**Hand-over note: visit to a maker of steel racks and seat frames**

They need a floor-mounted six-axis arc welding robot arm. Welders are hard to hire, and on their present arms the torch cable catches on the clamps. Other customers ask for the same, so plan on 300 a year.

- **Work:** reach 1,440 mm from the base axis to the wrist centre. Payload 6 kg, centred up to 100 mm beyond the tool flange. A wire feeder of up to 15 kg rides on the arm; its foot has four M5 threads on 32 x 56 mm.
- **Motion:** at least 150° each way on the floor and 180° each way about the torch mount's axis. At least 140°/s at the shoulder and 220°/s elsewhere. Repeatability ±0.1 mm at the flange.
- **Access:** the last 350 mm before the wrist centre goes between clamps: 210 mm wide at most, cables included.
- **Mass:** 200 kg at most with feeder and torch, set down with one crane hook.
- **Supply:** 220 V, 4.4 kW of motors in all. The cabinet stands apart; its cable ends in a size 24B connector.
- **Mates:** four M16 anchors on a 260 mm square. Tool flange: six M4 on a 65 mm circle, pilots 55 and 45 mm, one 4 mm pin.
- **Welding:** MIG/MAG, 350 A, 1.2 mm wire, torch cable 16 mm thick. Spatter, fume and grinding dust, two shifts. Welding current must stay out of the arm, and a knocked torch must stop it.
- **Safety:** ISO 10218-1. If control fails at full speed, the base turn must still end at a mechanical stop.
- **Cost:** €10,000 works cost without cabinet, feeder and torch; €60,000 for tooling.

The maker is a mid-sized machine builder with turning, milling, grinding, gear cutting, sheet metal, welding, printing and painting. Foundries, die casters, forges, moulders, heat treaters and the usual catalogue suppliers are within reach.

---

**What the stretched arm weighs on its joints**

The shoulder's holding load is close to its worst with the arm straight out. I estimate the links at 16 kg for the lower arm, 18 kg for the elbow without its feeder, 8 kg for the forearm and 3 kg for the wrist. With payload and feeder, the moments are 89 + 38 + 83 + 81 + 117 + 48 = 456 N m (payload, wrist, forearm, feeder, elbow, lower arm).

About the base axis the same arm has some 56 kg m². At 259°/s that is ½ × 56 × 4.52² = 570 J, or about 600 J with the motor's rotor. The base stop must swallow this.

**Sharing out 1,440 mm**

The shoulder stands 155 mm forward of the base axis and 450 mm up. The lower arm is 614 mm long. The forearm axis lies 200 mm above the elbow, and the wrist centre is 640 mm along it: 155 + 614 + √(200² + 640²) = 1,440 mm.

A parallel linkage could keep the elbow drive down at the shoulder. It would save about 8.5 kg × 9.81 × 0.614 = 51 N m there, but needs a second link and more bearings. The shoulder drive gives 600 N m without it, so a plain serial arm wins, with no balancer.

**Getting the torch cable out of the clamps' way**

A cable beside the forearm loses at once: 184 mm of forearm plus 16 mm of cable leaves 10 mm for its slack. So the cable runs inside. A guide tube of 24 mm bore takes it through the forearm axis, with the 4 mm lead of the torch's collision sensor beside it. It then crosses an open fork and drops through a 40 mm bore in the wrist.

A single side beam would have to hold both wrist belts and leave the wrist on one bearing. The fork carries one belt in each prong and holds the wrist on both sides. The cable ends in a rotary coupling, so turning the forearm and torch does not wind it up.

**Six drives**

| Axis | Motor and gearing | Speed | Rated torque | Holding load |
|---|---|---|---|---|
| J1 base | 1.5 kW, 105:1 | 259°/s | 400 N m | none |
| J2 shoulder | 1.5 kW, 121:1 | 160°/s | 600 N m | 456 N m |
| J3 elbow | 1 kW, 81:1 | 296°/s | 205 N m | about 106 N m, arm straight out |
| J4 forearm | 200 W, 100:1 | 294°/s | 42 N m | 13.5 N m, plus the forearm's own imbalance |
| J5 wrist bend | 100 W, 100:1 | 294°/s | 17 N m | 13.5 N m |
| J6 torch turn | 100 W, 54:1 | 427°/s | 12 N m | 6 N m with the payload 0.1 m off axis |

The J5 figure is 60 N × 0.2 m, plus 1.5 N m for the wrist itself. J1's peak of 890 N m brings the stretched arm to full speed in about 0.3 s.

J1 to J3 use cycloidal reducers whose own angular-contact bearings carry the links. J4 needs a hole through its middle, so it gets a hollow strain wave unit with a 48 mm bore. J5 has a flat one.

For J6, another hollow unit of that size would be 142 mm across and weigh 3.1 kg, on a wrist 122 mm across. Belt 20:80, spur gears 21:63 and bevel gears 12:54 leave the bore free instead. The price is backlash, and a J6 motor that must turn four times for each turn of J5; the controller adds this.

The wrist motors sit 249 and 318 mm behind the wrist centre, on slotted plates that tension the belts.

**Iron below, aluminium above**

The base is cast iron and the turret ductile iron, since their mass loads neither shoulder nor elbow. Lower arm, elbow, forearm and wrist housings are A356, brought to T6 by the foundry. Iron there would weigh 2.7 times as much.

The lower arm is a closed box over most of its length. I estimate 24 MPa at its root under J1's peak torque, still to be tested.

The tooling money settles the process. There are ten castings, so dies would have to average €6,000 each. Sand patterns suit 300 a year, and accept cores for the closed shapes. They ask for 1.5° of draft on most walls and 3 mm of stock on most machined faces.

**The smaller pieces**

- Flat covers, brackets and motor plates are laser-cut steel. Only the feeder bracket needs a fold.
- The shoulder cap, J5 bearing cap, trunnion, J4 sleeve, tool flange, neck holder and shafts are turned, and bearing journals are ground. The six pulleys are turned aluminium with milled grooves.
- The gear cover, J6 bearing cap, J1 stop block, J4 stop dog and lid blocks are milled.
- The J6 pinion shaft is case-hardened 16MnCr5 and its wheel 42CrMo4. The bevel pair is bought as a matched, ground set.
- Gaskets and pads are cut from sheet. The battery clamp is sintered nylon, and the guide tube is sawn acetal.
- Motors, reducers, belts, bearings, seals, connectors, feeder and torch are bought.

**Keeping 350 A in the torch**

A laminate adapter and a PET disc part the torch from the flange, with at least 10 mm along any surface between the two sides' screws. The feeder stands on 20 mm of laminate. A sleeve in the torch neck keeps its jacket dead.

**Thirteen leads and one hose**

The base reducer has its input gear in the middle, so the leads cannot rise there. They go round the pedestal in a circular energy chain and up into a tray on the turret. One conduit climbs the lower arm and slides in a guide, with its slack bowing out beside the shoulder.

In the elbow, the four wrist-motor leads wind twice round the guide tube. Turning J4 only opens and closes that coil. A grease hose leads from under the base reducer to the drum's wall, so that old grease can leave.

**Stopping a runaway**

A rigid base stop would pass the whole blow to the reducer and castings. I use a steel blade that bends at about 23 kN. The lug meets it about 0.169 m from the axis, so 9° of travel takes 23,000 × 0.169 × 0.157 = 610 J. The block is then replaced.

J2 has polyurethane buffers, J3 bare screw heads and J4 a steel dog against sleeved dowels.

**Building and servicing it**

Chain and leads go into the base first. Then come the turret on its reducer, the lower arm, and the elbow. The wrist is built on the bench and slid into the fork, and the finished forearm is screwed on from behind. The J4 belt goes on through the elbow's open side. The torch cable goes in after the feeder, from the fork.

The J5 and J6 leads unplug in the elbow, so the forearm can be changed without disturbing the rest of the loom. Two battery cells keep the encoders' counts and can be changed one at a time. An M12 eye bolt, good for 340 kg, screws into the elbow's crown. With J2 and J3 at -20° it stands 155 - 210 + 100 = 45 mm ahead of the base axis, close to the estimated centre of mass.

**Against the brief**

- Reach: met, 1,440 mm. Payload and feeder: met for holding torque; J5 uses 13.5 of its 17 N m.
- Turn: met, ±170° at the base and ±220° at the torch mount. Speed: met by rating, 160°/s at the shoulder and at least 259°/s elsewhere. Lifting the stretched, fully loaded arm at 160°/s is to be tested: it asks 456 × 2.79 = 1,270 W at the joint, before losses, from a 1.5 kW motor. First its torque curve must be checked at 3,230 rpm; if it falls short, J2 must be slowed towards the 140°/s asked.
- Repeatability: to be tested. Gear play at J6 is 3.2 arcmin, about 0.1 mm at the wire tip.
- Width: met with the forearm upright, 184 mm, with the cables inside. Missed when J4 rolls it: at 40° it spans about 240 mm, so between clamps J4 must stay within about 10° of upright. I see no cheap cure, as the fork holds both wrist belts and the cable; question to the buyer: can every seam between the clamps be welded with J4 that upright?
- Mass: not shown yet. I estimate 180 kg, or about 195 kg with a 15 kg feeder and a 6 kg torch, which is only 5 kg under the limit; to be weighed, and if it is over, base and turret must get thinner walls. One-hook lift: to be tested for level.
- Supply: met, 220 V and 4.4 kW. Cabinet connector, anchors, feeder foot and tool flange: met as given.
- Welding: cable and neck are rated 350 A, for 1.2 mm wire. Insulation, sealing against spatter and dust, and life in two shifts: to be tested. Knocked torch: met on the arm's side, its sensor opens the stop circuit at about 1.5°; the cabinet must act on it.
- ISO 10218-1: to be tested. Base stop: missed if the motor still pushes. The blade's 610 J leave almost no margin: a motor that still pushes adds up to 890 × 0.157 = 140 J, and the blade then bends past 45°. Before release it must be made strong enough to take 1.2 × 600 + 140 = 860 J in the same 9°, the extra fifth being for the estimated masses, with lug, block screws and J1 reducer checked for its higher force, and then be tested. The model still has the weaker 610 J blade.
- Cost and tooling: not costed; before release, suppliers' prices and shop hours must be added up against €10,000, and patterns and core boxes against €60,000. Sand castings, flat laser-cut parts and one motor type for J5 and J6 serve them.

Known weak spots: J5 and J6 have only the controller's limits. A hard hit at J3 means a new screw and a look at its thread and lug. That blow at 296°/s is still to be worked out; if thread or lug can't bear it, J3 needs buffers like J2's. A runaway at J1 also puts an estimated 2 kN m of tilt on its reducer, and more with the stronger blade. Some milled edges that run into cast skin must be dressed by hand.

design.py (build123d, millimetres) builds the pieces and their assembly, and ends with product, the parts list, where each made piece names the folder of its shop programs. Its other words: bodies: what moves as one, the first standing still; joins: how the copies of a body hold; joints: a tree, each at 0 in the pose drawn; flexible: thin and springy; couples: gears, screws, belts and cables; cables: drawn only; order: each copy with the way it comes from, and how far; show: about six seconds of the product at work; stands: false if it is held, hung or bolted down; mounted: what a wall, door or bench holds; carries: the load of its use; yearly: how many are made in a year; spec: the ratings, loads, sizes and flows of such a product; drives: what moves each axis; tools: tool points with their payload; unit: two parts of one bought reducer or screw. Part 1 of 6:

FILE: design.py
"""Six-axis hollow-wrist arc welding robot: 1,440 mm reach, 6 kg payload."""

import math
from bisect import bisect
from dataclasses import dataclass
from functools import cache
from itertools import accumulate
from types import SimpleNamespace as Sizes

from build123d import *


X, Y, Z = Vector(1, 0, 0), Vector(0, 1, 0), Vector(0, 0, 1)
STANDING = (Align.CENTER, Align.CENTER, Align.MIN)
HANGING = (Align.CENTER, Align.CENTER, Align.MAX)


@dataclass
class Cut:
    """A machined feature. way points out of the metal, and at lists places on its finished face.
    tap, drill, ream: holes of d and depth, under a spot face or counterbore of diameter spot that clears the height above.
    bore: a round seat with a lead-in. spot, face: a small or a large round face of d.
    flat: the rectangle between two corners. track: a cutter's way. cored: the hole that is there before."""

    name: str
    kind: str
    way: Vector
    at: list
    d: float
    depth: float = 0
    above: float = 0
    spot: float = 0
    cored: float = 0
    through: bool = False
    fit: bool = False
    pitch: float = 0

    def __post_init__(self):
        self.pitch = self.pitch or PITCH.get(self.d)


def frame(at, way, x=None):
    """A place whose z points along way."""
    return Plane(origin=at, z_dir=way, x_dir=x or (Y if abs(Vector(way).X) > 0.9 else X)).location


def evenly(count, first=0):
    return [first + 360 * k / count for k in range(count)]


def polar(r, angle):
    return r * math.cos(math.radians(angle)), r * math.sin(math.radians(angle))


def ring(place, pcd, angles, z=0):
    """The points of a bolt circle about a place."""
    return [(place * Pos(*polar(pcd / 2, a), z)).position for a in angles]


def belt_centres(belt):
    """Centre distance of a belt's two pulleys."""
    b = belt.length - belt.form.pitch * (belt.small + belt.large) / 2
    return (b + math.sqrt(b * b - 2 * (belt.form.pitch * (belt.large - belt.small) / math.pi) ** 2)) / 4


def tip_d(form, teeth):
    """A toothed pulley's outside diameter."""
    return round(teeth * form.pitch / math.pi - 2 * form.cords, 2)


def radial(name, kind, place, r, angle, *sizes, **more):
    """A hole that points at the z of a place."""
    way = Plane(place * Rot(0, 0, angle)).x_dir
    return Cut(name, kind, way, [place.position + way * r], *sizes, **more)


def grease_port(name, place, r, angle, length, above=2):
    """The thread of a taper plug, and the drilled way behind it."""
    return [radial(name, "tap", place, r, angle, 8, 10, above, pitch=1), radial(f"way of the {name}", "drill", place, r, angle, 6.8, length, through=True)]


def zero_notch(face, r, angle):
    """A notch from r out through a rim. At the axis's zero, one key drops into the notches of both links."""
    places = [(face * Pos(*polar(r + ZERO_KEY * k, angle), -ZERO_DEPTH)).position for k in (2, 0.5)]
    return Cut("zero notch", "track", Plane(face).z_dir, places, ZERO_KEY, above=ZERO_DEPTH + STOCK)


# ---------------------------------------------------------------- Skeleton
TURRET_Z = 180
J2_X, J2_Z = 155, 450
ARM_LENGTH = 614
J4_RISE = 200
FOREARM_LENGTH = 640
FLANGE_DROP = 100
TURRET = Pos(0, 0, TURRET_Z)
SHOULDER = Pos(J2_X, 0, J2_Z)
ELBOW = SHOULDER * Pos(0, 0, ARM_LENGTH)
WRIST = ELBOW * Pos(FOREARM_LENGTH, 0, J4_RISE)

# ---------------------------------------------------------------- Shop sizes
DRAFT = 1.5
STOCK = 3
LEAD = 0.5  # lead-in chamfer of seats and spigots
DRILL_POINT = math.tan(math.radians(20)) / 2  # of a 140 degree drill, as a share of its diameter
SLIP = 0.04  # a spigot's clearance, off the shaft
TIGHT = 0.01  # an N7 seat of a pressed outer ring, off the bore
PUSH, SNUG, PRESS = 0.01, 0.005, 0.02  # a g6 journal under its size; a small k5 journal, and a large one or a driven pin, over it
DIAMOND = Sizes(land=0.25, flank=30, under=0.02)  # a diamond pin's head: its lands as a share of the diameter, its flanks' angle, its clearance
CORD, CORD_SET = 2, 1.6  # an O-ring, free and squeezed
GASKET, GASKET_SET = 1, 0.85  # a flat gasket, likewise
PITCH = {3: 0.5, 4: 0.7, 5: 0.8, 6: 1, 8: 1.25, 10: 1.5, 12: 1.75, 14: 1.5, 25: 1.5, 32: 1.5}
CLEAR = {3: 3.4, 4: 4.5, 5: 5.5, 6: 6.6, 8: 9, 10: 11}
HEAD = {3: (5.5, 2.5), 4: (7, 3), 5: (8.5, 4), 6: (10, 5), 8: (13, 6), 10: (16, 8), 12: (18, 10)}  # ISO 4762: head, key
BEARINGS = {"686": (6, 13, 5), "688": (8, 16, 5), "6800": (10, 19, 5), "6901": (12, 24, 6), "6809": (45, 58, 7), "6711": (55, 68, 7), "6713": (65, 80, 7),
            "RB6013": (60, 90, 13)}
RACE = 0.32  # the inner ring's share of a bearing's section
KEYS = {8: (3, 1.2), 11: (4, 1.5), 19: (6, 2.5)}  # DIN 6885, by the shaft: width, height over the shaft
KEY_ROOM = 0.2  # over a key, in its hub
ZERO_KEY, ZERO_DEPTH, ZERO_PIN = 6, 4, 4  # each axis is mastered with a key or pins through both its links

# ---------------------------------------------------------------- Bought drives
# Cycloidal reducers: z = 0 is the case's seat, the motor is on the +z side
RV42 = Sizes(d=159, flange=20, pilot=135, back=24, barrel=36, out=41, carrier=118, case_pcd=148, case_m=6, out_pcd=90, out_m=10, motor=58, ratio=105)
RV60 = Sizes(d=183, flange=20, pilot=160, back=28.5, barrel=36, out=41, carrier=140, case_pcd=172, case_m=6, out_pcd=102, out_m=10, motor=58, ratio=121)
RV25 = Sizes(d=133, flange=18, pilot=113, back=22, barrel=34, out=40, carrier=94, case_pcd=123, case_m=5, out_pcd=72, out_m=8, motor=76, ratio=81)
RV_CASE_ANGLES = evenly(16, 11.25)
RV_OUT_ANGLES = [a + b for a in evenly(3, 90) for b in (-26, 0, 26)]
RV_DOWEL_ANGLE, RV_THREAD, RV_LOBES, CARRIER_SEAL = 30, 17, 39, 40
RV_PIN = Sizes(d=8, length=20, seat=9.5)  # a diamond pin clocks each carrier, shut in between two blind holes
# Strain wave reducers: z = 0 is the output face, the input is on the +z side
SW32 = Sizes(d=142, flange=24, out_pcd=132, out_angles=evenly(12, 15), m=5, spline=118, length=44, fixed_pcd=100, fixed_angles=evenly(8, 22.5),
             thread=12, cup=82, teeth=(16, 29.5), eye=52, mouth=80, hub=65, hub_end=60, bore=48, ratio=50)
SW20 = Sizes(d=90, flange=12, out_pcd=83, out_angles=evenly(8, 22.5), m=3, spline=74, length=19, fixed_pcd=64, fixed_angles=evenly(8, 22.5),
             thread=6, cup=50, teeth=(8.5, 15), eye=24, mouth=54, hub=20, hub_end=14, bore=10, ratio=50)
HUB_PCD, HUB_ANGLES, HUB_FLAT = 56, evenly(6), 0.8
HUB_BEARINGS, HUB_SEAL = {"6711": 3.5, "6713": 31}, (SW32.hub, SW32.mouth, 5)  # the hollow unit carries its input, and the belt's pull, on two bearings
# Servo motors: z = 0 is the flange's face, the shaft points to -z; stator, brake and length are where each part ends
J1_MOTOR = Sizes(frame=100, flange=12, stator=122, brake=157, length=182, cap=88, pilot=95, pcd=115, m=8, shaft=19, reach=40)
J2_MOTOR = Sizes(frame=130, flange=12, stator=137, brake=160, length=200, cap=88, pilot=110, pcd=145, m=8, shaft=19, reach=40)
J3_MOTOR = Sizes(frame=110, flange=12, stator=112, brake=142, length=166, cap=94, pilot=95, pcd=130, m=8, shaft=19, reach=40)
J3_MOTOR_FLAT, J3_MOTOR_RIB, J3_MOTOR_RIBS = 54, (10, 4), [(58, -10), (58, 10)]  # its frame is an octagon, with two ribs on each bevel
J4_MOTOR = Sizes(frame=60, flange=8, stator=52, brake=78, length=96, cap=56, pilot=50, pcd=70, m=4, shaft=11, reach=24)
WRIST_MOTOR = Sizes(frame=40, flange=5, stator=50, brake=76, length=92, cap=39, pilot=30, pcd=45, m=3, shaft=8, reach=24)
MOTOR_ANGLES, MOTOR_SPIGOT = evenly(4, 45), 2.5
MAIN_MOTORS, SHAFT_SEAL = (J1_MOTOR, J2_MOTOR, J3_MOTOR), Sizes(d=35, wide=7)  # their shafts run in the reducers' grease
LARGE_PLUG = Sizes(d=22, thread=16, socket=8, height=20, nose=24)
POWER_PLUG = Sizes(d=15, thread=12, socket=6, height=14, nose=12)  # IEC 61076-2-111, M12, M-coded
SMALL_PLUG = Sizes(d=11, thread=8, socket=6, height=11, nose=11)  # IEC 61076-2-104, M8
STRAIGHT_PLUG = Sizes(d=15, thread=12, socket=6, height=18, nose=0, entry=7, entry_depth=4, barrel=16, nut=19)  # barrel, nut: of its bulkhead socket
SIGNAL_PLUG = Sizes(d=11, thread=8, socket=6, height=16, nose=0, entry=5, entry_depth=4, barrel=12, nut=14)
# The harness is one loom of single high-flex leads from the base connector on: their diameters
LEADS = {**{f"J{axis} power": 8 if axis <= 3 else 6.5 for axis in range(1, 7)}, **{f"J{axis} encoder": 5 for axis in range(1, 7)}, "feeder": 7}
TORCH_CABLE, SENSOR_LEAD = 16, 4
# Toothed belts (cords: how far the pitch line lies over a pulley's tips; face: the width of its teeth)
HTD5 = Sizes(name="5M", pitch=5, width=9, back=1.5, cords=0.57, groove=3.1, depth=2.2, face=10.5)
GT3 = Sizes(name="3GT", pitch=3, width=6, back=1.3, cords=0.38, groove=1.9, depth=1.15, face=7.2)
J4_BELT = Sizes(form=HTD5, length=350, small=24, large=48)
J5_BELT = Sizes(form=HTD5, length=695, small=24, large=48)
J6_BELT = Sizes(form=GT3, length=801, small=20, large=80)

# Where the drives sit, each in the frame of its link
J1_SEAT, CHEEK_Y, J3_SEAT_Y = 74, -35, -58
CHEEK_Z = J2_Z - TURRET_Z
J1_AT = frame((0, 0, J1_SEAT), Z)
J2_AT = frame((J2_X, CHEEK_Y, CHEEK_Z), Y)
J3_AT = frame((0, J3_SEAT_Y, 0), Y)
J4_FACE, J5_FACE = 269, 44
J4_AT = frame((J4_FACE, 0, J4_RISE), -X)
J5_AT = frame((0, -J5_FACE, 0), -Y)
J4_MOTOR_X, J4_MOTOR_Y = 167, -belt_centres(J4_BELT)
J4_MOTOR_AT = frame((J4_MOTOR_X, J4_MOTOR_Y, J4_RISE), -X, -Y)
WRIST_MOTOR_Y, WRIST_MOTOR_Z = 62, 62
J5_MOTOR_X = -math.sqrt(belt_centres(J5_BELT) ** 2 - WRIST_MOTOR_Z**2)
J6_MOTOR_X = -math.sqrt(belt_centres(J6_BELT) ** 2 - WRIST_MOTOR_Z**2)
J5_MOTOR_AT = frame((J5_MOTOR_X, -WRIST_MOTOR_Y, WRIST_MOTOR_Z), Y, -X)
J6_MOTOR_AT = frame((J6_MOTOR_X, WRIST_MOTOR_Y, WRIST_MOTOR_Z), -Y)

# ---------------------------------------------------------------- Base
FOOT, FOOT_TOP, FOOT_PAD, FOOT_NOTCH, BASE_PARTING = 320, 24, 120, 4, 6
ANCHOR_SQUARE, ANCHOR_D, ANCHOR_SEAT, ANCHOR_SUNK = 260, 18, 32, 1.5
DRUM_R, DRUM_TOP, DRUM_WALL = 156, 177, 10
BOX_BACK, BOX_FRONT, BOX_HALF, BOX_TOP, BOX_WALL = -287, -224, 153, 154, 10
NECK_HALF, NECK_TOP = 82, 141
PEDESTAL_R, PEDESTAL_BORE, PEDESTAL_PLATE = 70, 112, 18
PEDESTAL_TOP = TURRET_Z + J1_SEAT - RV42.out
PILOT_DEPTH = 4
PANEL_Z = 80
REAR_WINDOW, REAR_PLATE, PLATE_THICK = (236, 92), (280, 130), 4
SIDE_WINDOW, SIDE_PLATE, SIDE_X = (40, 80), (54, 120), -257
REAR_AT = frame((BOX_BACK, 0, PANEL_Z), -X, -Y)
SIDE_AT = frame((SIDE_X, BOX_HALF, PANEL_Z), Y, -X)
REAR_SCREWS = [(u, v) for u in (-130, 0, 130) for v in (-55, 55)]
SIDE_SCREWS = [(u, v) for u in (-15, 15) for v in (-51, 51)]
CONNECTOR_U, CONNECTOR_CUTOUT, CONNECTOR_HOLES = 35, (112, 35), (130, 32)  # heavy-duty connector, size 24B
BOARD_U, BOARD, BOARD_HOLES, STANDOFF = -75, (50, 60, 1.6), (42, 52), 10
BOARD_CORNER, BOARD_CELL_PLUGS, BOARD_OUTPUT = 2, [(-11, 16), (11, 16)], (0, -16)
EARTH_AT, LUG_THICK, LUG_TAIL = (-110, -36), 1, 15
# A circular energy chain carries the leads round the pedestal. It lies on the floor, folds back over itself and rolls as J1 turns; each run spans the angle run
CHAIN = Sizes(r=117, inside=(36, 23), side=3, bar=2, high=31, grip=6, start=150, run=95, run_links=7, fold_links=8)
RING_FLOOR = BASE_PARTING + 12
CHAIN_FOLD = (TURRET_Z - RING_FLOOR - CHAIN.high) / 2
CHAIN_SCREWS = [polar(CHAIN.r + 5, CHAIN.start - a) for a in (3.5, 10)]
CHAIN_LANES = {"J3 power": (-3, -7), "J2 power": (5.2, -7), "J1 power": (13.4, -7),
               "J4 power": (-8, 1.5), "J5 power": (-1, 1.5), "J6 power": (6, 1.5), "feeder": (13.5, 1.5),
               **{f"J{axis} encoder": (21 - 6 * axis, 8.5) for axis in range(1, 7)}}  # outward, and toward the inside of the fold
CELL_D, CELL_LENGTH, CELL_GAP = 14.5, 50, 18  # ER14505
# The battery clamp is screwed down on the panel; only a foam pad presses on each cell
CELL_PAD, CELL_PAD_SET, CELL_POCKET = (13, 46, 3), 2, (CELL_D + 0.6, CELL_LENGTH + 1)
CLAMP, CLAMP_FLOOR, CLAMP_SCREWS, CLAMP_GRIP, CLAMP_NOTCH = (37, 72), 2.5, 62, 16, 6
CLAMP_HEIGHT = CLAMP_FLOOR + CELL_PAD_SET + CELL_D
BOX_LEDGE = [(-230, -145, 2), (-213, -145, 4), (-204, -112, 30), (-170, -80, 2), (-230, -80, 2)]
LEDGE_UNDER, LEDGE_TOP = 140, 151
# The J1 stop is a blade of ductile steel in a well of the neck. The turret's lug meets its rubber pad half a degree past the range.
# A runaway bends the blade over at 23 kN: 45 degrees take 600 J, in 9 degrees of J1, and the block is then renewed
BLOCK_X, BLOCK_FLOOR, BLOCK, BLOCK_CORNER, BLOCK_SCREWS, BLOCK_GRIP = -178, 90, (36, 86, 18), 10, 60, 10
BLADE_X, BLADE_HALF, BLADE_TOP, BLADE_ROOT, BLOCK_BOSS, STOP_PAD = (-6, 17.5), (10.8, 6.5), 72, 6, 22, (22, 18, 4)
BLADE = [(BLADE_X[u], v * BLADE_HALF[u]) for u, v in ((0, -1), (1, -1), (1, 1), (0, 1))]
BLADE_PLINTH = [(x, y + math.copysign(BLADE_ROOT - 1, y)) for x, y in BLADE]
BLADE_FACES = [frame((sum(BLADE_X) / 2, s * sum(BLADE_HALF) / 2, 0), Vector(BLADE_HALF[0] - BLADE_HALF[1], s * (BLADE_X[1] - BLADE_X[0])), Z) for s in (-1, 1)]
BLADE_ROOTS = [[(face * Pos(BLOCK[2] + BLADE_ROOT, v, BLADE_ROOT)).position for v in (-22, 22)] for face in BLADE_FACES]  # the axes of the root's two fillets
BLOCK_AT = Pos(BLOCK_X, 0, BLOCK_FLOOR)
# Old grease leaves the J1 reducer under its carrier, through a hose to a plug in the drum
HOSE_D, HOSE_Z, HOSE_ANGLE = 8, (RING_FLOOR + TURRET_Z) / 2, 128  # between the two runs of the chain
HOSE_TAP = Cut("grease hose fitting", "tap", -Z, [(0, 0, PEDESTAL_TOP - PEDESTAL_PLATE)], 8, PEDESTAL_PLATE, STOCK, 18, through=True, pitch=1)
UNION_TAP = radial("grease union", "tap", Pos(0, 0, HOSE_Z), DRUM_R - 0.6, HOSE_ANGLE, 14, DRUM_WALL + 1, 1, through=True)
HOSE_WAY = Cut("grease hose way", "drill", UNION_TAP.way, UNION_TAP.at, HOSE_D + 2, DRUM_R - PEDESTAL_BORE / 2, through=True)
J1_ZERO_Z, J1_ZERO_ANGLE = 171, 60
BASE_ZERO = radial("zero pin hole", "ream", Pos(0, 0, J1_ZERO_Z), DRUM_R - 2, J1_ZERO_ANGLE, ZERO_KEY, DRUM_WALL, 1, through=True)
J1_OUT = Cut("J1 carrier screws", "spot", -Z, ring(TURRET * J1_AT, RV42.out_pcd, RV_OUT_ANGLES, -RV42.out - PEDESTAL_PLATE), 18, above=STOCK)
J1_DOWEL = Cut("J1 dowel", "ream", Z, ring(TURRET * J1_AT, RV42.out_pcd, [RV_DOWEL_ANGLE], -RV42.out), RV_PIN.d, RV_PIN.seat)
BLOCK_TAPS = Cut("stop block screws", "tap", Z, ring(BLOCK_AT, BLOCK_SCREWS, evenly(2, 90)), 8, BLOCK_BOSS, through=True)
REAR_TAPS = Cut("connector plate screws", "tap", -X, [(REAR_AT * Pos(p)).position for p in REAR_SCREWS], 5, BOX_WALL, through=True)
SIDE_TAPS = Cut("battery panel screws", "tap", Y, [(SIDE_AT * Pos(p)).position for p in SIDE_SCREWS], 4, BOX_WALL, through=True)
BASE_DRAINS = Cut("drain holes", "drill", -Z, ring(Pos(0, 0, BASE_PARTING), 260, [a + b for a in evenly(4) for b in (-12, 12)]), 6.6, 12, through=True)
EARTH_TAP = Cut("earth screw", "tap", -X, [(BOX_FRONT - 11, NECK_HALF - 2, 50)], 4, 10)
BASE_CHAIN_HOLES = Cut("chain screws", "drill", -Z, [(*p, BASE_PARTING) for p in CHAIN_SCREWS], CLEAR[5], RING_FLOOR - BASE_PARTING, BASE_PARTING, 10, through=True)
PANEL_FACES = [("connector face", [(BOX_BACK - 10, -170), (BOX_BACK - 10, 170)]), ("battery face", [(-300, BOX_HALF + 10), (-212, BOX_HALF + 10)])]
BASE_CUTS = [
    Cut("foot pads", "flat", -Z, [(-180, -180, 0), (180, 180, 0)], 63, above=STOCK),
    J1_OUT,
    HOSE_TAP,
    Cut("anchor holes", "drill", -Z, ring(Pos(), ANCHOR_SQUARE * math.sqrt(2), evenly(4, 45)), ANCHOR_D, FOOT_TOP, through=True),
    BASE_DRAINS,
    BASE_CHAIN_HOLES,
    *[Cut(name, "track", way, [(x, y, PANEL_Z - way.Z) for x, y in line], 20, above=76) for way in (-Z, Z) for name, line in PANEL_FACES],
    Cut("floor dowels", "ream", -Z, [(140, s * 95, 0) for s in (-1, 1)], 12, 12),
    Cut("drum rim", "face", Z, [(0, 0, DRUM_TOP)], 2 * DRUM_R + 2, above=STOCK, cored=2 * DRUM_R - 34),
    Cut("pedestal rim", "face", Z, [(0, 0, PEDESTAL_TOP + PILOT_DEPTH)], 2 * PEDESTAL_R + 6, above=STOCK, cored=104),
    Cut("J1 carrier pilot", "bore", Z, [(0, 0, PEDESTAL_TOP + PILOT_DEPTH)], RV42.carrier, PILOT_DEPTH, fit=True),
    Cut("carrier O-ring seat", "bore", Z, [(0, 0, PEDESTAL_TOP)], CARRIER_SEAL, CORD_SET),
    Cut("J1 carrier screws", "drill", Z, [p + Z * PEDESTAL_PLATE for p in J1_OUT.at], 11, PEDESTAL_PLATE, through=True),
    J1_DOWEL,
    Cut("anchor seats", "spot", Z, ring(Pos(0, 0, FOOT_TOP - ANCHOR_SUNK), ANCHOR_SQUARE * math.sqrt(2), evenly(4, 45)), ANCHOR_SEAT, above=2),
    Cut("stop block pocket", "flat", Z, [(BLOCK_X + s * BLOCK[0] / 2, s * BLOCK[1] / 2, BLOCK_FLOOR) for s in (-1, 1)], 2 * BLOCK_CORNER, above=LEDGE_TOP + 1 - BLOCK_FLOOR),
    BLOCK_TAPS,
    REAR_TAPS,
    SIDE_TAPS,
    EARTH_TAP,
    UNION_TAP,
    HOSE_WAY,
    BASE_ZERO,
]

# ---------------------------------------------------------------- Turret
DISC_R, SKIRT_R, SKIRT_DROP, SKIRT_FROM = 164, 157, 16, 32
TURRET_PROFILE = [(0, -8), (SKIRT_R - 6, -8), (SKIRT_R - 6, -1), (DISC_R, 1.5), (DISC_R, 22, 3), (112, 28, 14), (101, 80, 60), (94, 120, 22), (66, 136), (0, 138)]
TRAY_HALF, TRAY_WALL, TRAY_TOP, TRAY_FLOOR = 150, 8, 83, 12
TRAY_SIDE = [(-189, 4, 4), (9, 4, 3), (8, 30, 20), (-7, 92, 10), (-26, 108, 8), (-60, 84, 20), (-214, 84, 3), (-212, 66, 20)]
TRAY_ROOM = [(-183, TRAY_FLOOR, 6), (-14, TRAY_FLOOR, 6), (-14, 84, 6), (-28, 97, 5), (-58, 75, 6), (-200, 75, 3), (-200, 58, 8)]
TRAY_MOUTH = [(-196, 60, 3), (-84, 60, 3), (-84, 130, 6), (-196, 130, 6)]
TRAY_MOUTH_HALF, HUMP_R, LEDGE_R = 134, 96, 114
TRAY_HUMP = [(0, 0), (HUMP_R + 2, 0), (HUMP_R + 2, 58), (LEDGE_R, 74), (LEDGE_R, TRAY_TOP + 2), (HUMP_R + 6, TRAY_TOP + 2), (HUMP_R + 6, 150), (0, 150)]
LID_BACK, LID_FRONT, LID_HALF, LID_THICK, LID_NOTCH = -211, -70, 147, 2.5, 105
LID_GROMMET, LID_MIDDLE_SCREW = (-150, 118), (-111, 0)
LID_BLOCK, LID_BLOCK_CORNER, LID_BLOCK_SCREW = (18, 18, 8), 2, (-2.5, -2.5)  # on each rear corner
# rows: height, x0, x1, y0, y1, fullness
SADDLE = [(18, -30, 146, -110, 110, 3), (40, -28, 136, -101, 101, 3), (75, -22, 127, -94, 94, 3), (110, -10, 120, -86, 86, 3.2),
          (140, 10, 112, -76, 76, 3.5), (160, 34, 106, -68, 68, 4), (178, 48, 100, -64, 64, 4)]
SCOOP = [(112, 78, 9), (84, 158, 7), (62, 104, 14)]  # circles: x, z, radius
SCOOP_FLOOR = -62
CHEEK = [(72, 18, 8), (155, 18, 8), (264, 171, -48), (J2_X, CHEEK_Z, 98), (120, 295, 56)]
CHEEK_BACK, CHEEK_SHOULDER = 76, 192
CHEEK_POCKET = [(110, 46, 6), (154, 46, 6), (200, 168, 8), (84, 168, 8), (84, 112, 8), (110, 90, 12)]
SADDLE_POCKET = [(86, 112, 14), (84, 146, 13)]  # circles: x, z, radius
PAD_SIDE, PAD_HALF = [(92, 23, 2), (122, 23, 2), (122, 41, 3), (92, 41, 3)], 186
PAD_STEP, PAD_STEP_HALF = [(94, 30, 2), (120, 30, 2), (120, 46, 3), (94, 46, 3)], 146
J1_LUG, J1_LUG_HALF = [(159, -35, 2), (178, -35, 2), (180, 60, 2), (159, 60, 2)], 16
J2_LUGS, J2_LUG_Y = [[(181, 172, 2), (186, 148, 3), (208, 157, 3), (202, 180, 2)], [(62, 166, 2), (88, 166, 2), (88, 180, 2), (62, 180, 2)]], -63
J1_ROOM = [(0, -52), (SKIRT_R, -40), (SKIRT_R, 0, 3), (91.5, 0, 4), (90.3, J1_SEAT - STOCK, 6), (64, J1_SEAT - STOCK), (64, 102, 4), (44, 106), (44, 140), (0, 140)]
J2_ROOM = [(0, -40), (74.5, -40), (76.5, 0), (76.5, 32, 4), (52, 37), (50, 95), (0, 95)]
MOTOR_WELL = 55
HARNESS_HOLE = [*((*polar(r, a), 5) for r, a in ((104, 158), (135, 158), (138, 180), (135, 202), (104, 202))), (0, 0, -HUMP_R - 2.6)]
TRAY_FRONT = Edge.make_line(*((x + 1, -128, z) for x, z, _ in TRAY_SIDE[2:4]))
ARM_GLAND_AT, J2_GLAND_AT = frame(TRAY_FRONT @ 0.45, Y.cross(TRAY_FRONT % 0)), frame((-60, TRAY_HALF - 1, 46), Y)
ARM_CONDUIT, J2_CONDUIT = 30, 21
GLAND_HEAD, GLAND_SOCKET = 5, 14  # of a conduit fitting
BRACKET_X, BRACKET_THICK = 93, 5
BRACKET_SIDE = [(150, 26), (176, 26), (176, 8), (228, 8), (242, 20), (242, 92), (228, 106), (150, 106)]  # y, z
BRACKET_CLIP, CLIP_REACH, CLIP_WAY = (204, 84), 28, Vector(-0.55, -0.05, -0.83)
BRACKET_SPARE = (226, 22)
J1_CASE = Cut("J1 case screws", "tap", -Z, ring(J1_AT, RV42.case_pcd, RV_CASE_ANGLES), 6, 13)
J2_CASE = Cut("J2 case screws", "tap", -Y, ring(J2_AT, RV60.case_pcd, RV_CASE_ANGLES), 6, 13)
J1_MOTOR_TAPS = Cut("J1 motor screws", "tap", Z, ring(J1_AT, J1_MOTOR.pcd, MOTOR_ANGLES, RV42.motor), 8, 16)
J2_MOTOR_TAPS = Cut("J2 motor screws", "tap", Y, ring(J2_AT, J2_MOTOR.pcd, MOTOR_ANGLES, RV60.motor), 8, 16)
LID_SCREWS = [*((-204, y) for y in (-141, -47, 47, 141)), (-78, -141), (-78, 141), LID_MIDDLE_SCREW]
LID_TAPS = Cut("lid screws", "tap", Z, [(*p, TRAY_TOP) for p in LID_SCREWS], 4, 10)
GLAND_TAPS = [Cut("arm conduit gland", "tap", Plane(ARM_GLAND_AT).z_dir, [ARM_GLAND_AT.position], 32, 21, 2, through=True),
              Cut("J2 conduit gland", "tap", Y, [J2_GLAND_AT.position], 25, 7, 2, 34, through=True)]
BRACKET_TAPS = Cut("cable bracket screws", "tap", -X, [(BRACKET_X, y, 35) for y in (160, 178)], 5, 11)
# Each reducer takes grease on its motor side and gives it off behind its carrier
J1_GREASE = grease_port("J1 grease inlet", Pos(0, 0, 112), 90, 180, 52, 6)
J2_GREASE = grease_port("J2 grease inlet", J2_AT * Pos(0, 0, RV60.back + 3.5), 99, 240, 37)
J2_ZERO_ANGLE = 118
TRAY_DRAINS = Cut("drain holes", "drill", -Z, [(x, s * 128, 4) for x in (-172, -150, -128) for s in (-1, 1)], 6.6, 8, 1, through=True)
PAD_HOLES = Cut("shipping bracket holes", "drill", -Z, [(114, s * 172, PAD_SIDE[0][1]) for s in (-1, 1)], 6.6, 19, 1, through=True)
TURRET_CHAIN_HOLES = Cut("chain screws", "drill", -Z, [(*p, 0) for p in CHAIN_SCREWS], CLEAR[5], TRAY_FLOOR, through=True)
FOOT_ROOT = Cut("root of the tooling foot", "flat", -Z, [(-194, -112, 3), (-160, 112, 3)], 20, above=39)
TURRET_CUTS = [
    TRAY_DRAINS,
    PAD_HOLES,
    TURRET_CHAIN_HOLES,
    FOOT_ROOT,
    Cut("J1 case seat", "face", -Z, [J1_AT.position], RV42.d + 5, above=STOCK, cored=126),
    Cut("J1 case pilot", "bore", -Z, [J1_AT.position], RV42.pilot, RV42.back + 1, cored=126, fit=True),
    J1_CASE,
    Cut("J1 motor seat", "flat", Z, [(s * 50.5, s * 50.5, J1_SEAT + RV42.motor) for s in (-1, 1)], 10, above=STOCK + 1),
    Cut("J1 motor pilot", "bore", Z, [(0, 0, J1_SEAT + RV42.motor)], J1_MOTOR.pilot, MOTOR_SPIGOT + CORD_SET, cored=86, fit=True),
    J1_MOTOR_TAPS,
    Cut("lid seat", "track", Z, [(x, y, TRAY_TOP) for x, y in [(-84, -75), (-77, -86), (-77, -142), (-196, -142), (-201, -137),
                                                               (-201, 137), (-196, 142), (-77, 142), (-77, 86), (-84, 75)]], 20, above=5),
    Cut("lid seat, ledge", "track", Z, ring(Pos(0, 0, TRAY_TOP), 2 * LEDGE_R, range(138, 223, 12)), 20, above=5),
    Cut("lid seat, outer rim", "track", Z, [(x, y, TRAY_TOP) for x, y in [(-190, -146), (-212, -146), (-212, 146), (-190, 146)]], 20, above=5),
    LID_TAPS,
    Cut("J2 case seat", "face", -Y, [J2_AT.position], 200, above=STOCK + 1, cored=149),
    Cut("J2 case pilot", "bore", -Y, [J2_AT.position], RV60.pilot, RV60.back + 1, cored=151, fit=True),
    J2_CASE,
    zero_notch(frame(J2_AT.position, -Y), 93, J2_ZERO_ANGLE),
    Cut("J2 motor seat", "flat", Y, [(J2_X + s * 68, CHEEK_Y + RV60.motor, CHEEK_Z + s * 68) for s in (-1, 1)], 20, above=36),
    Cut("J2 motor pilot", "bore", Y, [(J2_X, CHEEK_Y + RV60.motor, CHEEK_Z)], J2_MOTOR.pilot, MOTOR_SPIGOT + CORD_SET, cored=100, fit=True),
    J2_MOTOR_TAPS,
    *GLAND_TAPS,
    Cut("cable bracket seat", "track", Y, [(BRACKET_X - 8, 146, z) for z in (12, 52)], 16, above=41),
    BRACKET_TAPS,
    *J1_GREASE,
    *J2_GREASE,
    radial("zero pin hole", "ream", Pos(0, 0, J1_ZERO_Z - TURRET_Z), DISC_R, J1_ZERO_ANGLE, ZERO_KEY, DISC_R - SKIRT_R, 1, through=True),
]

# ---------------------------------------------------------------- Lower arm
ARM_PARTING = -104
HUB_R, HUB_FACE, SHROUD_R, SHROUD_FROM, SHROUD_TO = 86, -110, 97, -64, -37
HEAD_R, HEAD_FACE, HEAD_RING_R, HEAD_RING_Y = 61, -148, 66, -84
# rows: height, x0, x1, y0, y1, fullness (inner, outer)
BEAM = [(15, -78, 78, -108, -70, (3, 5)), (50, -80, 69, -113, -69, (3.2, 5)), (90, -80, 49, -121, -70, (3.2, 5)), (130, -80, 24, -133, -76, (3.2, 5)),
        (170, -80, 6, -143, -84, (3.2, 5)), (220, -80, -4, -147, -92, (3.5, 5)), (300, -82, -6, -147, -95, (4, 5)), (380, -82, -7, -147, -95, (4, 5)),
        (450, -78, -3, -147, -95, (4, 5)), (510, -72, 10, -147, -94, (4, 5)), (560, -64, 27, -146, -94, (4, 5)), (606, -56, 46, -144, -94, (4, 5))]
BEAM_ROOM = [(164, -69, -3, -127, -98, 2.8), (194, -71, -8, -133, -100, 3), (230, -72, -13, -134, -102, 3.5),
             (380, -74, -15, -134, -102, 3.5), (450, -70, -11, -134, -102, 3.5), (500, -65, -2, -134, -102, 3.5), (544, -56, 10, -134, -103, 3.5)]
GROOVE_X, GROOVE_R, GROOVE_FLOOR = -43, 48, -140
HUB_SCOOP_Y = -107
# The scoop's outline at each y. Its end slopes up from the floor, and the beam's box is shut behind it
HUB_SCOOP = {HUB_SCOOP_Y: [(0, 0, 77), (-20, 58, 41)], -122: [(0, 0, 78), (-35, 112, 34)], -147: [(0, 0, 80), (-37, 124, 36)]}
CORE_PRINT = [(GROOVE_X, 256, 7), (GROOVE_X, 286, 7)]  # under the conduit guide
UPPER_WINDOW = [(-36, 494, 13), (-6, 548, 10), (-40, 546, 9)]
CAP_D, CAP_THICK, CAP_SPIGOT, CAP_GRIP = 136, 3, 128, 0.1
STOP_R, J3_STOP_ANGLES = 86, (0, 83)
J2_STOP_R, J2_STOP_ANGLES, J2_STOP_Y, BUFFER = 112, (100, 131), -65, (12.2, 26, 12)
ARM_PAD, ARM_PAD_Y = (-64, -12, 260, 315), -91
# The lug passes over the stop screws' bosses and meets each head about 2 degrees past the range. Its rear face is radial
J3_LUG_Y, J3_LUG_R, J3_LUG_REAR = -72, (77, 100), 241
J3_LUG_TAIL = [(*polar(J3_LUG_R[0], J3_LUG_REAR + 16), 20), (*polar(J3_LUG_R[0], J3_LUG_REAR), 2), (*polar(J3_LUG_R[1], J3_LUG_REAR), 4)]
J3_LUG = [(-24, 508, 4), (4, 508, 4), (4, 537, 2), *((x, ARM_LENGTH + z, r) for x, z, r in J3_LUG_TAIL)]
GUIDE_Z, GUIDE_SCREWS = 290, 130
ARM_J2, ARM_J3 = frame((0, CHEEK_Y, 0), Y), Pos(0, 0, ARM_LENGTH) * J3_AT
J2_OUT = Cut("J2 carrier screws", "drill", -Y, ring(ARM_J2, RV60.out_pcd, RV_OUT_ANGLES, -RV60.out - 14), 11, 14, through=True)
J3_OUT = Cut("J3 carrier screws", "drill", -Y, ring(ARM_J3, RV25.out_pcd, RV_OUT_ANGLES, -RV25.out - 18), 9, 18, through=True)
SCREW_POCKET = 20
CLAMP_THICK, J2_CLAMP_WIDTH, J3_CLAMP_WIDTH = 3, 23, 19  # steel under the carrier screws' heads
J2_DOWEL = Cut("J2 dowel", "ream", Y, ring(ARM_J2, RV60.out_pcd, [RV_DOWEL_ANGLE], -RV60.out), RV_PIN.d, RV_PIN.seat)
J3_DOWEL = Cut("J3 dowel", "ream", Y, ring(ARM_J3, RV25.out_pcd, [RV_DOWEL_ANGLE], -RV25.out), RV_PIN.d, RV_PIN.seat)
J2_STOPS = Cut("J2 stop screws", "tap", Y, ring(frame((0, J2_STOP_Y, 0), -Y), 2 * J2_STOP_R, J2_STOP_ANGLES), 12, 21, STOCK, 28)
VENT_WELL, VENT_ANGLE = 20, 150
J3_VENT_ANGLE = 167  # above the beam, where the drill starts square on the head's round
J2_VENT = grease_port("J2 grease outlet", ARM_J2 * Pos(0, 0, -RV60.out - 7), HUB_R - 0.5, VENT_ANGLE, HUB_R - VENT_WELL / 2)
J3_VENT = grease_port("J3 grease outlet", ARM_J3 * Pos(0, 0, -RV25.out - 12.5), HEAD_R + 0.5, J3_VENT_ANGLE, HEAD_R + 1 - VENT_WELL / 2)
J3_ZERO_ANGLE = 180
GUIDE_TAPS = Cut("conduit guide screws", "tap", -Y, [(GROOVE_X, GROOVE_FLOOR, GUIDE_Z + s * GUIDE_SCREWS / 2) for s in (-1, 1)], 5, 6, through=True)
ARM_CUTS = [
    Cut("shroud rim", "face", Y, [(0, SHROUD_TO, 0)], 2 * SHROUD_R + 3, above=STOCK, cored=158),
    Cut("J2 flange room", "bore", Y, [(0, SHROUD_TO, 0)], RV60.d + 2, SHROUD_TO - SHROUD_FROM - 2, cored=158),
    Cut("J2 barrel relief", "bore", Y, [(0, SHROUD_FROM + 2, 0)], RV60.pilot + 3, 10, cored=100),
    Cut("J2 carrier pilot", "bore", Y, [(0, CHEEK_Y - RV60.out + PILOT_DEPTH, 0)], RV60.carrier, PILOT_DEPTH, fit=True),
    Cut("J2 carrier O-ring seat", "bore", Y, [(0, CHEEK_Y - RV60.out, 0)], CARRIER_SEAL, CORD_SET),
    Cut("J2 grease well", "bore", Y, [(0, CHEEK_Y - RV60.out, 0)], VENT_WELL, 10.5),
    J2_DOWEL,
    J2_STOPS,
    zero_notch(frame((0, SHROUD_TO, 0), Y), 88, -J2_ZERO_ANGLE),
    Cut("head ring", "face", Y, [(0, HEAD_RING_Y, ARM_LENGTH)], 2 * HEAD_RING_R + 4, above=STOCK, cored=104),
    Cut("J3 barrel relief", "bore", Y, [(0, HEAD_RING_Y, ARM_LENGTH)], RV25.pilot + 3, 10, cored=80),
    Cut("J3 carrier pilot", "bore", Y, [(0, J3_SEAT_Y - RV25.out + PILOT_DEPTH, ARM_LENGTH)], RV25.carrier, PILOT_DEPTH, fit=True),
    Cut("J3 carrier O-ring seat", "bore", Y, [(0, J3_SEAT_Y - RV25.out, ARM_LENGTH)], CARRIER_SEAL, CORD_SET),
    Cut("J3 grease well", "bore", Y, [(0, J3_SEAT_Y - RV25.out, ARM_LENGTH)], VENT_WELL, 18),
    J3_DOWEL,
    zero_notch(frame((0, HEAD_RING_Y, ARM_LENGTH), Y), 61, J3_ZERO_ANGLE),
    Cut("cap recess", "face", -Y, [(0, HUB_SCOOP_Y + CAP_THICK, 0)], CAP_D + 1, above=CAP_THICK + 1, cored=104),
    Cut("cap seat", "bore", -Y, [(0, HUB_SCOOP_Y + CAP_THICK, 0)], CAP_SPIGOT, 14, fit=True),
    Cut("pry notch under the cap", "spot", -Y, [(0, HUB_SCOOP_Y + CAP_THICK + 1.5, -CAP_D / 2 - 2)], 8, above=CAP_THICK + 2),
    J2_OUT,
    *[Cut("screw pocket", "track", -Y, J3_OUT.at[k:k + 3], SCREW_POCKET, above=33) for k in (0, 3, 6)],
    J3_OUT,
    Cut("conduit guide seat", "track", -Y, GUIDE_TAPS.at, 20, above=STOCK),
    GUIDE_TAPS,
    *J2_VENT,
    *J3_VENT,
]
# rows: y, z0, z1, x0, x1, fullness, about the middle of the guide's seat
GUIDE = [(-74, -29, 29, -31, 31, 4.5), (-64, -33, 33, -35, 35, 5), (-48, -42, 42, -37, 37, 5.5), (-34, -50, 50, -38, 38, 6), (-8, -52, 52, -39.5, 39.5, 7)]
GUIDE_TUNNEL = [(-60, -35, 35, -76, -14, 3), (-30, -29, 29, -69, -14, 3), (0, -24, 24, -66, -14, 3), (30, -29, 29, -69, -14, 3), (60, -35, 35, -76, -14, 3)]
GUIDE_TAB = (19, 9)
GUIDE_CUTS = [Cut("seat", "flat", Y, [(-20, 0, -95), (20, 0, 95)], 40, above=STOCK),
              Cut("screw holes", "drill", -Y, [(0, -4, s * GUIDE_SCREWS / 2) for s in (-1, 1)], 5.5, 4, 6, 10, through=True)]

# ---------------------------------------------------------------- Elbow
NECK_NEAR, NECK_FAR = -60, 21
ELBOW_NECK = [(-79, -79, 78), (56, -79, 20), (254, 124, 16), (244, 190, 14), (70, 190, 14), (72, 140, 14),
              (113, 104, 10), (56, 86, 30), (30, 102, 13), (-56, 102, 14), (-79, 36, 60)]
ELBOW_NECK_ROOM = [(72, -48, 6), (206, 90, 12), (206, 150, 6), (92, 150, 6), (132, 102, 14), (66, 74, 8), (84, 10, 60)]
ELBOW_RIB = [(152, 76, 18), (143, 140, 30)]
# rows: y, z0, z1, x0, x1, fullness
ELBOW_HEAD = [(-154, 166, 222, 92, 172, 3.5), (-146, 151, 241, 76, 184, 3.5), (-130, 136, 260, 60, 196, 3.5), (-105, 124, 275, 51, 207, 3.5),
              (-80, 117, 283, 48, 222, 3.5), (-50, 113, 287, 46, 236, 3.5), (0, 110, 290, 43, 241, 3.5), (35, 119, 281, 47, 236, 3.5),
              (60, 137, 263, 50, 228, 3.5), (78, 164, 236, 60, 215, 3.5), (86, 186, 214, 82, 195, 3.5)]
ELBOW_WALL, COVER_WALL, SEAM_Y = 7, 4, -105
NOSE_R, NOSE_END, BULKHEAD, J4_ZERO_R = 77, 264, 12, 73.5
NOSE = [(0, 150), (83, 150), (80, 215), (NOSE_R, NOSE_END), (NOSE_R - 1, NOSE_END + 1.5), (0, NOSE_END + 9)]
SPLINE_X = J4_FACE - SW32.length
NOSE_ROOM = [(0, 200), (43, 200), (43, SPLINE_X + 6), (68, SPLINE_X + 6, 3), (68, 300), (0, 308)]
J3_BOSS, J3_BOSS_Y = [(0, 50), (74, 50), (71, 85), (0, 85)], -82
J3_ROOM = [(0, -60), (61, -60), (63, -STOCK, 3), (53, -STOCK), (53, 52, 4), (44, 58), (42, 110), (0, 110)]
BACK_X = 42
BACK_PAD = [(0, 0, 71), (-72, 42, 26), (-72, -42, 26)]  # circles: y, z, radius about J4
BACK_RIM, BACK_THICK, BACK_GROMMETS = 12, 2, [(0, 0), (28, -27)]
GROMMET_HOLE, PLUG_HOLE, WIPER_HOLE = 25, 35, 32
LEAD_PAIR = {"power": -3.5, "encoder": 4.5}  # a motor's two leads in one grommet or fitting
BACK_LEADS = {"J3 power": (4, -5), "J3 encoder": (-6, 0), "feeder": (4, 5)}  # in the rear cover's grommet
BACK_AT = frame((BACK_X, 0, J4_RISE), -X)
BACK_SCREWS = [polar(65, -45), polar(65, 45), (-25, 64), (-86, 56), (-86, -56), (-25, -64)]
SPOUT_AT = frame((79, -141, 110), Vector(0.5, 0.1, 0.86), Vector(0.86, 0, -0.5))
SPOUT_RECESS, SPOUT_WEB = 4, 4
# rows: length from the mouth, across from and to, y0, y1, fullness
SPOUT_SHELL = [(-12, -33, 33, -174, -90, 3), (10, -33, 33, -168, -90, 3), (32, -35, 35, -162, -90, 3), (55, -40, 40, -158, -90, 3.1), (80, -46, 47, -155.5, -90, 3.3),
               (105, -48, 52, -153, -90, 3.5), (125, -44, 50, -146, -90, 3.5)]
COVER_SCREWS = [(198, 226), (199, 185), (140, 131), (146, 267), (104, 266), (61, 243), (58, 164)]
COVER_BOSS, COVER_GRIP = 7.5, 8
J4_RELIEF = Sizes(x=193.5, ends=(170, 232), deep=19, cutter=20)  # the two front bosses are milled back from the J4 belt and its pulley
J4_PLATE, J4_PLATE_THICK = (60, 92), 4
J4_PLATE_SCREWS = [(u, v) for u in (-23, -11) for v in (-38, 38)]
J4_SLACK = 3  # the motor slides in so far to take its belt
# A dog under two of the J4 reducer's own output screws meets one of two buffered dowels in the bulkhead 3 degrees past the range
J4_STOP_PCD, J4_STOP_ANGLE, J4_STOP_SPAN = 131, 270, 165
J4_DOG, J4_DOWEL = Sizes(wide=11, flange=3, lug=(16, 9), high=15), Sizes(d=8, length=18, seat=11, buffer=12)
J4_DOG_ANGLES = [a for a in SW32.out_angles if abs(a - J4_STOP_ANGLE) < 30]
# A guide tube takes the torch cable from the rear cover to the fork and keeps the elbow shut. It turns with the J4 sleeve,
# in two sealing inserts that grip the J5 and J6 leads round it
GUIDE_TUBE = Sizes(d=27, wall=1.5, start=34, length=256)
SLEEVE_BORE, SLEEVE_D, SLEEVE_LENGTH, INSERT_LENGTH, INSERT_FLANGE, INSERT_GRIP = 42, 46, 109, 12, 2, 1
SLEEVE_LANE_R, SLEEVE_LANES = (GUIDE_TUBE.d + SLEEVE_BORE) / 4, {"J5 power": 36, "J5 encoder": 72, "J6 encoder": 108, "J6 power": 144}  # from +Y toward +Z
# Behind the sleeve these leads wind twice round the tube to a clamp on the far wall. J4 only opens and closes this coil, between radii of 30 and 46
COIL = Sizes(r=35, pitch=25, turns=2, x=92, clamp_r=56, level=120, flare=200, run_out=210)
COIL_RUN_OUT = [(43, 136, 6), (36, 92, 8), (23, 40, 16)]  # radius, degrees before the sleeve, length along J4
COIL_LANES = {name: COIL.pitch * (1.5 - k) / 4 for k, name in enumerate(SLEEVE_LANES)}
COIL_CLAMP_Y, COIL_CLAMP, COIL_CLAMP_SCREWS, COIL_CLAMP_WALL = 72, (34, 14, 22), 18, 9.5
COIL_CLAMP_AT = frame((COIL.x, COIL_CLAMP_Y, J4_RISE), -Y)
# They end in four sockets that face the open side, under the J4 motor, with 12 between the plugs' rings
SOCKET_Y, SOCKET_Z, SOCKET_PLATE_THICK, SOCKET_BARREL, SOCKET_FLANGE, SOCKET_TAIL, SOCKET_NUT = -84, 150, 2, 7, 3, 11, 3
SOCKET_X = {"J6 encoder": 80, "J6 power": 105, "J5 power": 132, "J5 encoder": 157}
SOCKET_PLUGS = {name: STRAIGHT_PLUG if "power" in name else SIGNAL_PLUG for name in SOCKET_X}
SOCKET_PLATE_SIDE, SOCKET_PLATE_SCREWS, SOCKET_POST_R = [(70, 137, 14), (166, 137, 4), (166, 162, 4), (70, 162, 8)], [(91, 142), (118.5, 142)], 5
# The robot is hoisted by an eye bolt DIN 580 M12 (340 kg) in the elbow's crown. With J2 and J3 at -20 it hangs level, and the pull is axial
HOIST_AT, HOIST_BOSS = (100, 0, 286.5), (20, 33)
SEAT_Z = 98
SIDE_BOSS_AT, SIDE_BOSS_R = (112, 62, 62), 19
SIDE_BOSS_ROOM = [(0, -52), (14, -52), (11, -21, 6), (0, -21)]  # cored out from the neck, up to the thread's floor
TOP_PAD, TOP_PAD_Y = (156, 196, 276, 290), -48
J3_CASE = Cut("J3 case screws", "tap", -Y, ring(J3_AT, RV25.case_pcd, RV_CASE_ANGLES), 5, 14)
J3_MOTOR_TAPS = Cut("J3 motor screws", "tap", Y, ring(J3_AT, J3_MOTOR.pcd, MOTOR_ANGLES, RV25.motor), 8, 16)
J3_STOPS = Cut("J3 stop screws", "tap", -Y, ring(frame((0, -70, 0), -Y), 2 * STOP_R, J3_STOP_ANGLES), 10, 19, STOCK, 25)
J4_FIXED = Cut("J4 spline screws", "spot", -X, ring(J4_AT, SW32.fixed_pcd, SW32.fixed_angles, SW32.length + BULKHEAD - 1), 13, above=2)

J4_PLATE_TAPS = Cut("J4 motor plate screws", "tap", -X, [(J4_MOTOR_AT * Pos(u, v, -J4_PLATE_THICK)).position for u, v in J4_PLATE_SCREWS], 4, 10)
BACK_TAPS = Cut("rear cover screws", "tap", -X, [(BACK_AT * Pos(p)).position for p in BACK_SCREWS], 4, 10)
COVER_TAPS = Cut("elbow cover screws", "tap", -Y, [(x, SEAM_Y, z) for x, z in COVER_SCREWS], 4, 10)
SEAT_TAPS = Cut("feeder seat screws", "tap", Z, [(x, y, SEAT_Z) for x in (-36, -8) for y in (-36, 2)], 6, 14)
J3_GREASE = Cut("J3 grease inlet", "tap", -X, [(-76, -20, 0)], 8, 10, 6, 14, pitch=1)
J4_STOPS = Cut("J4 stop dowels", "ream", X, ring(J4_AT, J4_STOP_PCD, [J4_STOP_ANGLE + s * J4_STOP_SPAN for s in (-1, 1)], SW32.length - PILOT_DEPTH), J4_DOWEL.d, J4_DOWEL.seat)
COIL_CLAMP_HOLES = Cut("coil clamp screws", "drill", Y, ring(COIL_CLAMP_AT, COIL_CLAMP_SCREWS, evenly(2), -COIL_CLAMP_WALL), CLEAR[4], COIL_CLAMP_WALL, 5, 8, through=True)
SOCKET_PLATE_TAPS = Cut("socket plate screws", "tap", -Y, [(x, SOCKET_Y, z) for x, z in SOCKET_PLATE_SCREWS], 4, 10, STOCK, 2 * SOCKET_POST_R + 1)
ELBOW_CUTS = [
    Cut("J3 boss", "face", -Y, [(0, J3_BOSS_Y, 0)], 146, above=STOCK, cored=122),
    Cut("J3 case recess", "bore", -Y, [(0, J3_BOSS_Y, 0)], RV25.d + 1, 24, cored=104),
    Cut("J3 case pilot", "bore", -Y, [J3_AT.position], RV25.pilot, RV25.back + 1, cored=104, fit=True),
    J3_CASE,
    J3_STOPS,
    zero_notch(frame((0, J3_BOSS_Y, 0), -Y), 63, J3_ZERO_ANGLE),
    Cut("cover seat", "flat", -Y, [(30, SEAM_Y, 105), (230, SEAM_Y, 295)], 63, above=STOCK),
    COVER_TAPS,
    SOCKET_PLATE_TAPS,
    Cut("J3 motor seat", "face", Y, [(0, J3_SEAT_Y + RV25.motor, 0)], 160, above=STOCK, cored=84),
    Cut("J3 motor pilot", "bore", Y, [(0, J3_SEAT_Y + RV25.motor, 0)], J3_MOTOR.pilot, MOTOR_SPIGOT + CORD_SET, cored=84, fit=True),
    J3_MOTOR_TAPS,
    Cut("wire conduit holder thread", "tap", Y, [SIDE_BOSS_AT], 6, 14, STOCK, 40),
    COIL_CLAMP_HOLES,
    Cut("nose", "face", X, [(NOSE_END, 0, J4_RISE)], 2 * NOSE_R + 4, above=STOCK, cored=134),
    Cut("J4 reducer room", "bore", X, [(NOSE_END, 0, J4_RISE)], SW32.d + 2, NOSE_END - SPLINE_X - PILOT_DEPTH, cored=84),
    Cut("J4 spline pilot", "bore", X, [(SPLINE_X + PILOT_DEPTH, 0, J4_RISE)], SW32.spline, PILOT_DEPTH, cored=84, fit=True),
    J4_STOPS,
    zero_notch(frame((NOSE_END, 0, J4_RISE), X, Z), J4_ZERO_R, 0),
    Cut("rear cover seat", "flat", -X, [(BACK_X, -115, J4_RISE - 82), (BACK_X, 90, J4_RISE + 90)], 40, above=6),
    BACK_TAPS,
    J4_FIXED,
    Cut("J4 spline screws", "drill", X, [p + X * (BULKHEAD - 1) for p in J4_FIXED.at], 5.5, BULKHEAD, through=True),
    *[Cut("motor plate post", "track", -Y, [(J4_MOTOR_X + J4_PLATE_THICK - 10, -49, J4_RISE + s * v) for v in (31, 45)], 20, above=32) for s in (-1, 1)],
    Cut("J4 belt relief", "track", -Y, [(J4_RELIEF.x - J4_RELIEF.cutter / 2, SEAM_Y + J4_RELIEF.deep, z) for z in J4_RELIEF.ends], J4_RELIEF.cutter, above=J4_RELIEF.deep),
    J4_PLATE_TAPS,
    J3_GREASE,
    Cut("J3 grease way", "drill", -X, J3_GREASE.at, 6.8, 26, through=True),
    Cut("feeder seat", "flat", Z, [(-64, -66, SEAT_Z), (24, 28, SEAT_Z)], 10, above=7),
    SEAT_TAPS,
    Cut("lifting eye thread", "tap", Z, [HOIST_AT], 12, 24, 4, 32),
]
ELBOW_COVER_CUTS = [
    Cut("seat", "flat", Y, [(25, SEAM_Y - GASKET_SET, 70), (230, SEAM_Y - GASKET_SET, 295)], 63, above=STOCK),
    Cut("screw holes", "drill", -Y, [Vector(p) - Y * COVER_GRIP for p in COVER_TAPS.at], 4.5, COVER_GRIP, 36, 9, through=True),
    Cut("gland seat", "bore", -Plane(SPOUT_AT).z_dir, [SPOUT_AT.position], 46, SPOUT_RECESS),
    Cut("gland hole", "bore", -Plane(SPOUT_AT).z_dir, [(SPOUT_AT * Pos(0, 0, SPOUT_RECESS)).position], 33, SPOUT_WEB + 1),
]
# Feeder bracket, in the elbow's frame
DECK_BACK, DECK_FRONT, DECK_NEAR, DECK_FAR, DECK_THICK = -215, 6, -64, 44, 5
DECK_CHEEK = [(DECK_BACK, 0), (DECK_BACK, -14), (-186, -38), (-182, -58), (-158, -78), (-130, -78), (-88, -28), (-88, 0)]  # x, height under the bend
DECK_HOLE, DECK_HOLE_D, DECK_RADIUS = (-173, -20), 7, 7.5
FEEDER_X, FEEDER_FOOT, INSULATOR = -131, (88, 76), 20
FEEDER_AT = Pos(FEEDER_X, -4, SEAT_Z + DECK_THICK + INSULATOR)
FEEDER_SOCKET = frame((100, 25, 52), X)
# The torch cable's power pin is clamped in the feeder's outlet, and the sensor's lead plugs in beside it
FEEDER_OUTLET, OUTLET_R, POWER_PIN = frame((135, 4, J4_RISE - FEEDER_AT.position.Z), X), 20, Sizes(d=13, seat=26, crimp=18)
LOOP_SOCKET, PIN_SCREW = FEEDER_OUTLET * Pos(14, 0), FEEDER_OUTLET * frame((POWER_PIN.d / 2, 0, -16), X)

# ---------------------------------------------------------------- Forearm, about the wrist centre
ROOT_X = J4_FACE - FOREARM_LENGTH
ROOT_R, ROOT_BORE, ROOT_WALL = 76, 55, 15
FOREARM_SIDE = [(0, 0, 57), (-240, 62, 36), (-323, 51, 48), (-354, 5, 17), (-340, 9, 22), (-279, -44, -57), (-268, -286, -298)]  # circles: x, z, radius
ROOT_SIDE = [(-390, -90, 4), (-362, -90, 4), (-332, -46, 90), (-290, -15, 120), (-225, 16, 4), (-225, 85, 4), (-390, 85, 4)]
FORK_HALF, WEB_Y, SIDE_Y, COVER_Y = 64, 69, 82, 92
COVER_HEIGHT = COVER_Y - SIDE_Y - GASKET_SET
COVER_PARTING = COVER_HEIGHT - COVER_WALL + 0.2
FORK_GAP = [(-290, -100, 10), (90, -100, 10), (90, 130, 10), (-204, 130, 10), (-204, 27, 16), (-290, 27, 20)]
MOTOR_ROOM, MOTOR_ROOM_HALF = [(-351, 33, 4), (-211, 33, 10), (-211, 85, 6), (-240, 92, 20), (-338, 92, 18), (-351, 78, 10)], 54
# The motor room is shut: its leads come in through a grommet in its floor, between the motors
FLOOR_WEB, FLOOR_LEADS = 4, {"J5 power": (-3, 11), "J5 encoder": (6, 4), "J6 encoder": (-6, -4), "J6 power": (3, -11)}
FLOOR_GROMMET = Pos(-284, 0, MOTOR_ROOM[0][1] - FLOOR_WEB)
RIM, BOSS_R, GASKET_WIDTH = 6, 5.5, 11
FAR_LUGS = [[(-184, -4, 6), (-166, -8, 6)], [(57, -11, 4), (58, 9, 4)]]
NEAR_LUG, J5_ZERO_Z = [(-156, -9, 5), (-142, -15, 5)], 4
SIDE_SCREW_PLACES = [(-326, 93), (-224, 90), (-123, 72), (-27, 56), (51, -6), (-50, -36), (-154, -4), (-256, 18), (-342, -7), (-365, 40)]
# The boss under the middle of the J6 belt's lower span is milled back along that span (flank: from its screw's axis)
J6_RELIEF = Sizes(flank=4.2, slope=16, length=20, deep=9, cutter=10)
J6_RELIEF_AT = Pos(SIDE_SCREW_PLACES[6][0], SIDE_Y - J6_RELIEF.deep, SIDE_SCREW_PLACES[6][1]) * Rot(0, J6_RELIEF.slope, 0) * Pos(0, 0, J6_RELIEF.flank + J6_RELIEF.cutter / 2)
WRIST_PLATE = [(-31, -33, 3), (31, -33, 3), (31, 22, 10), (-31, 22, 10)]
WRIST_PLATE_SCREWS, WRIST_PLATE_THICK, SLOT_TRAVEL = [(-22, -27), (0, -27), (22, -27)], 3, 3
MOTOR_WINDOW = (46, 43)
SLEEVE_SEAT = 50
TRUNNION_BEARING_Y = 65.5
FOREARM_J4 = frame((ROOT_X, 0, 0), -X)
J4_OUT = Cut("J4 output screws", "tap", -X, ring(FOREARM_J4, SW32.out_pcd, SW32.out_angles), 5, 15)
TIE_TAP = radial("cable tie screw", "tap", FOREARM_J4 * Pos(0, 0, -25), ROOT_R - 0.8, 52, 5, 10, 1)
J5_FIXED = Cut("J5 spline screws", "drill", -Y, ring(J5_AT, SW20.fixed_pcd, SW20.fixed_angles, WEB_Y - J5_FACE), 3.4, 9, through=True)
SIDE_COVER_TAPS = [Cut("cover screws", "tap", Y * s, [(x, s * SIDE_Y, z) for x, z in SIDE_SCREW_PLACES], 4, 9) for s in (-1, 1)]
WRIST_PLATE_TAPS = [Cut("motor plate screws", "tap", Y * s, [(at * Pos(p)).position for p in WRIST_PLATE_SCREWS], 4, 11) for s, at in ((-1, J5_MOTOR_AT), (1, J6_MOTOR_AT))]
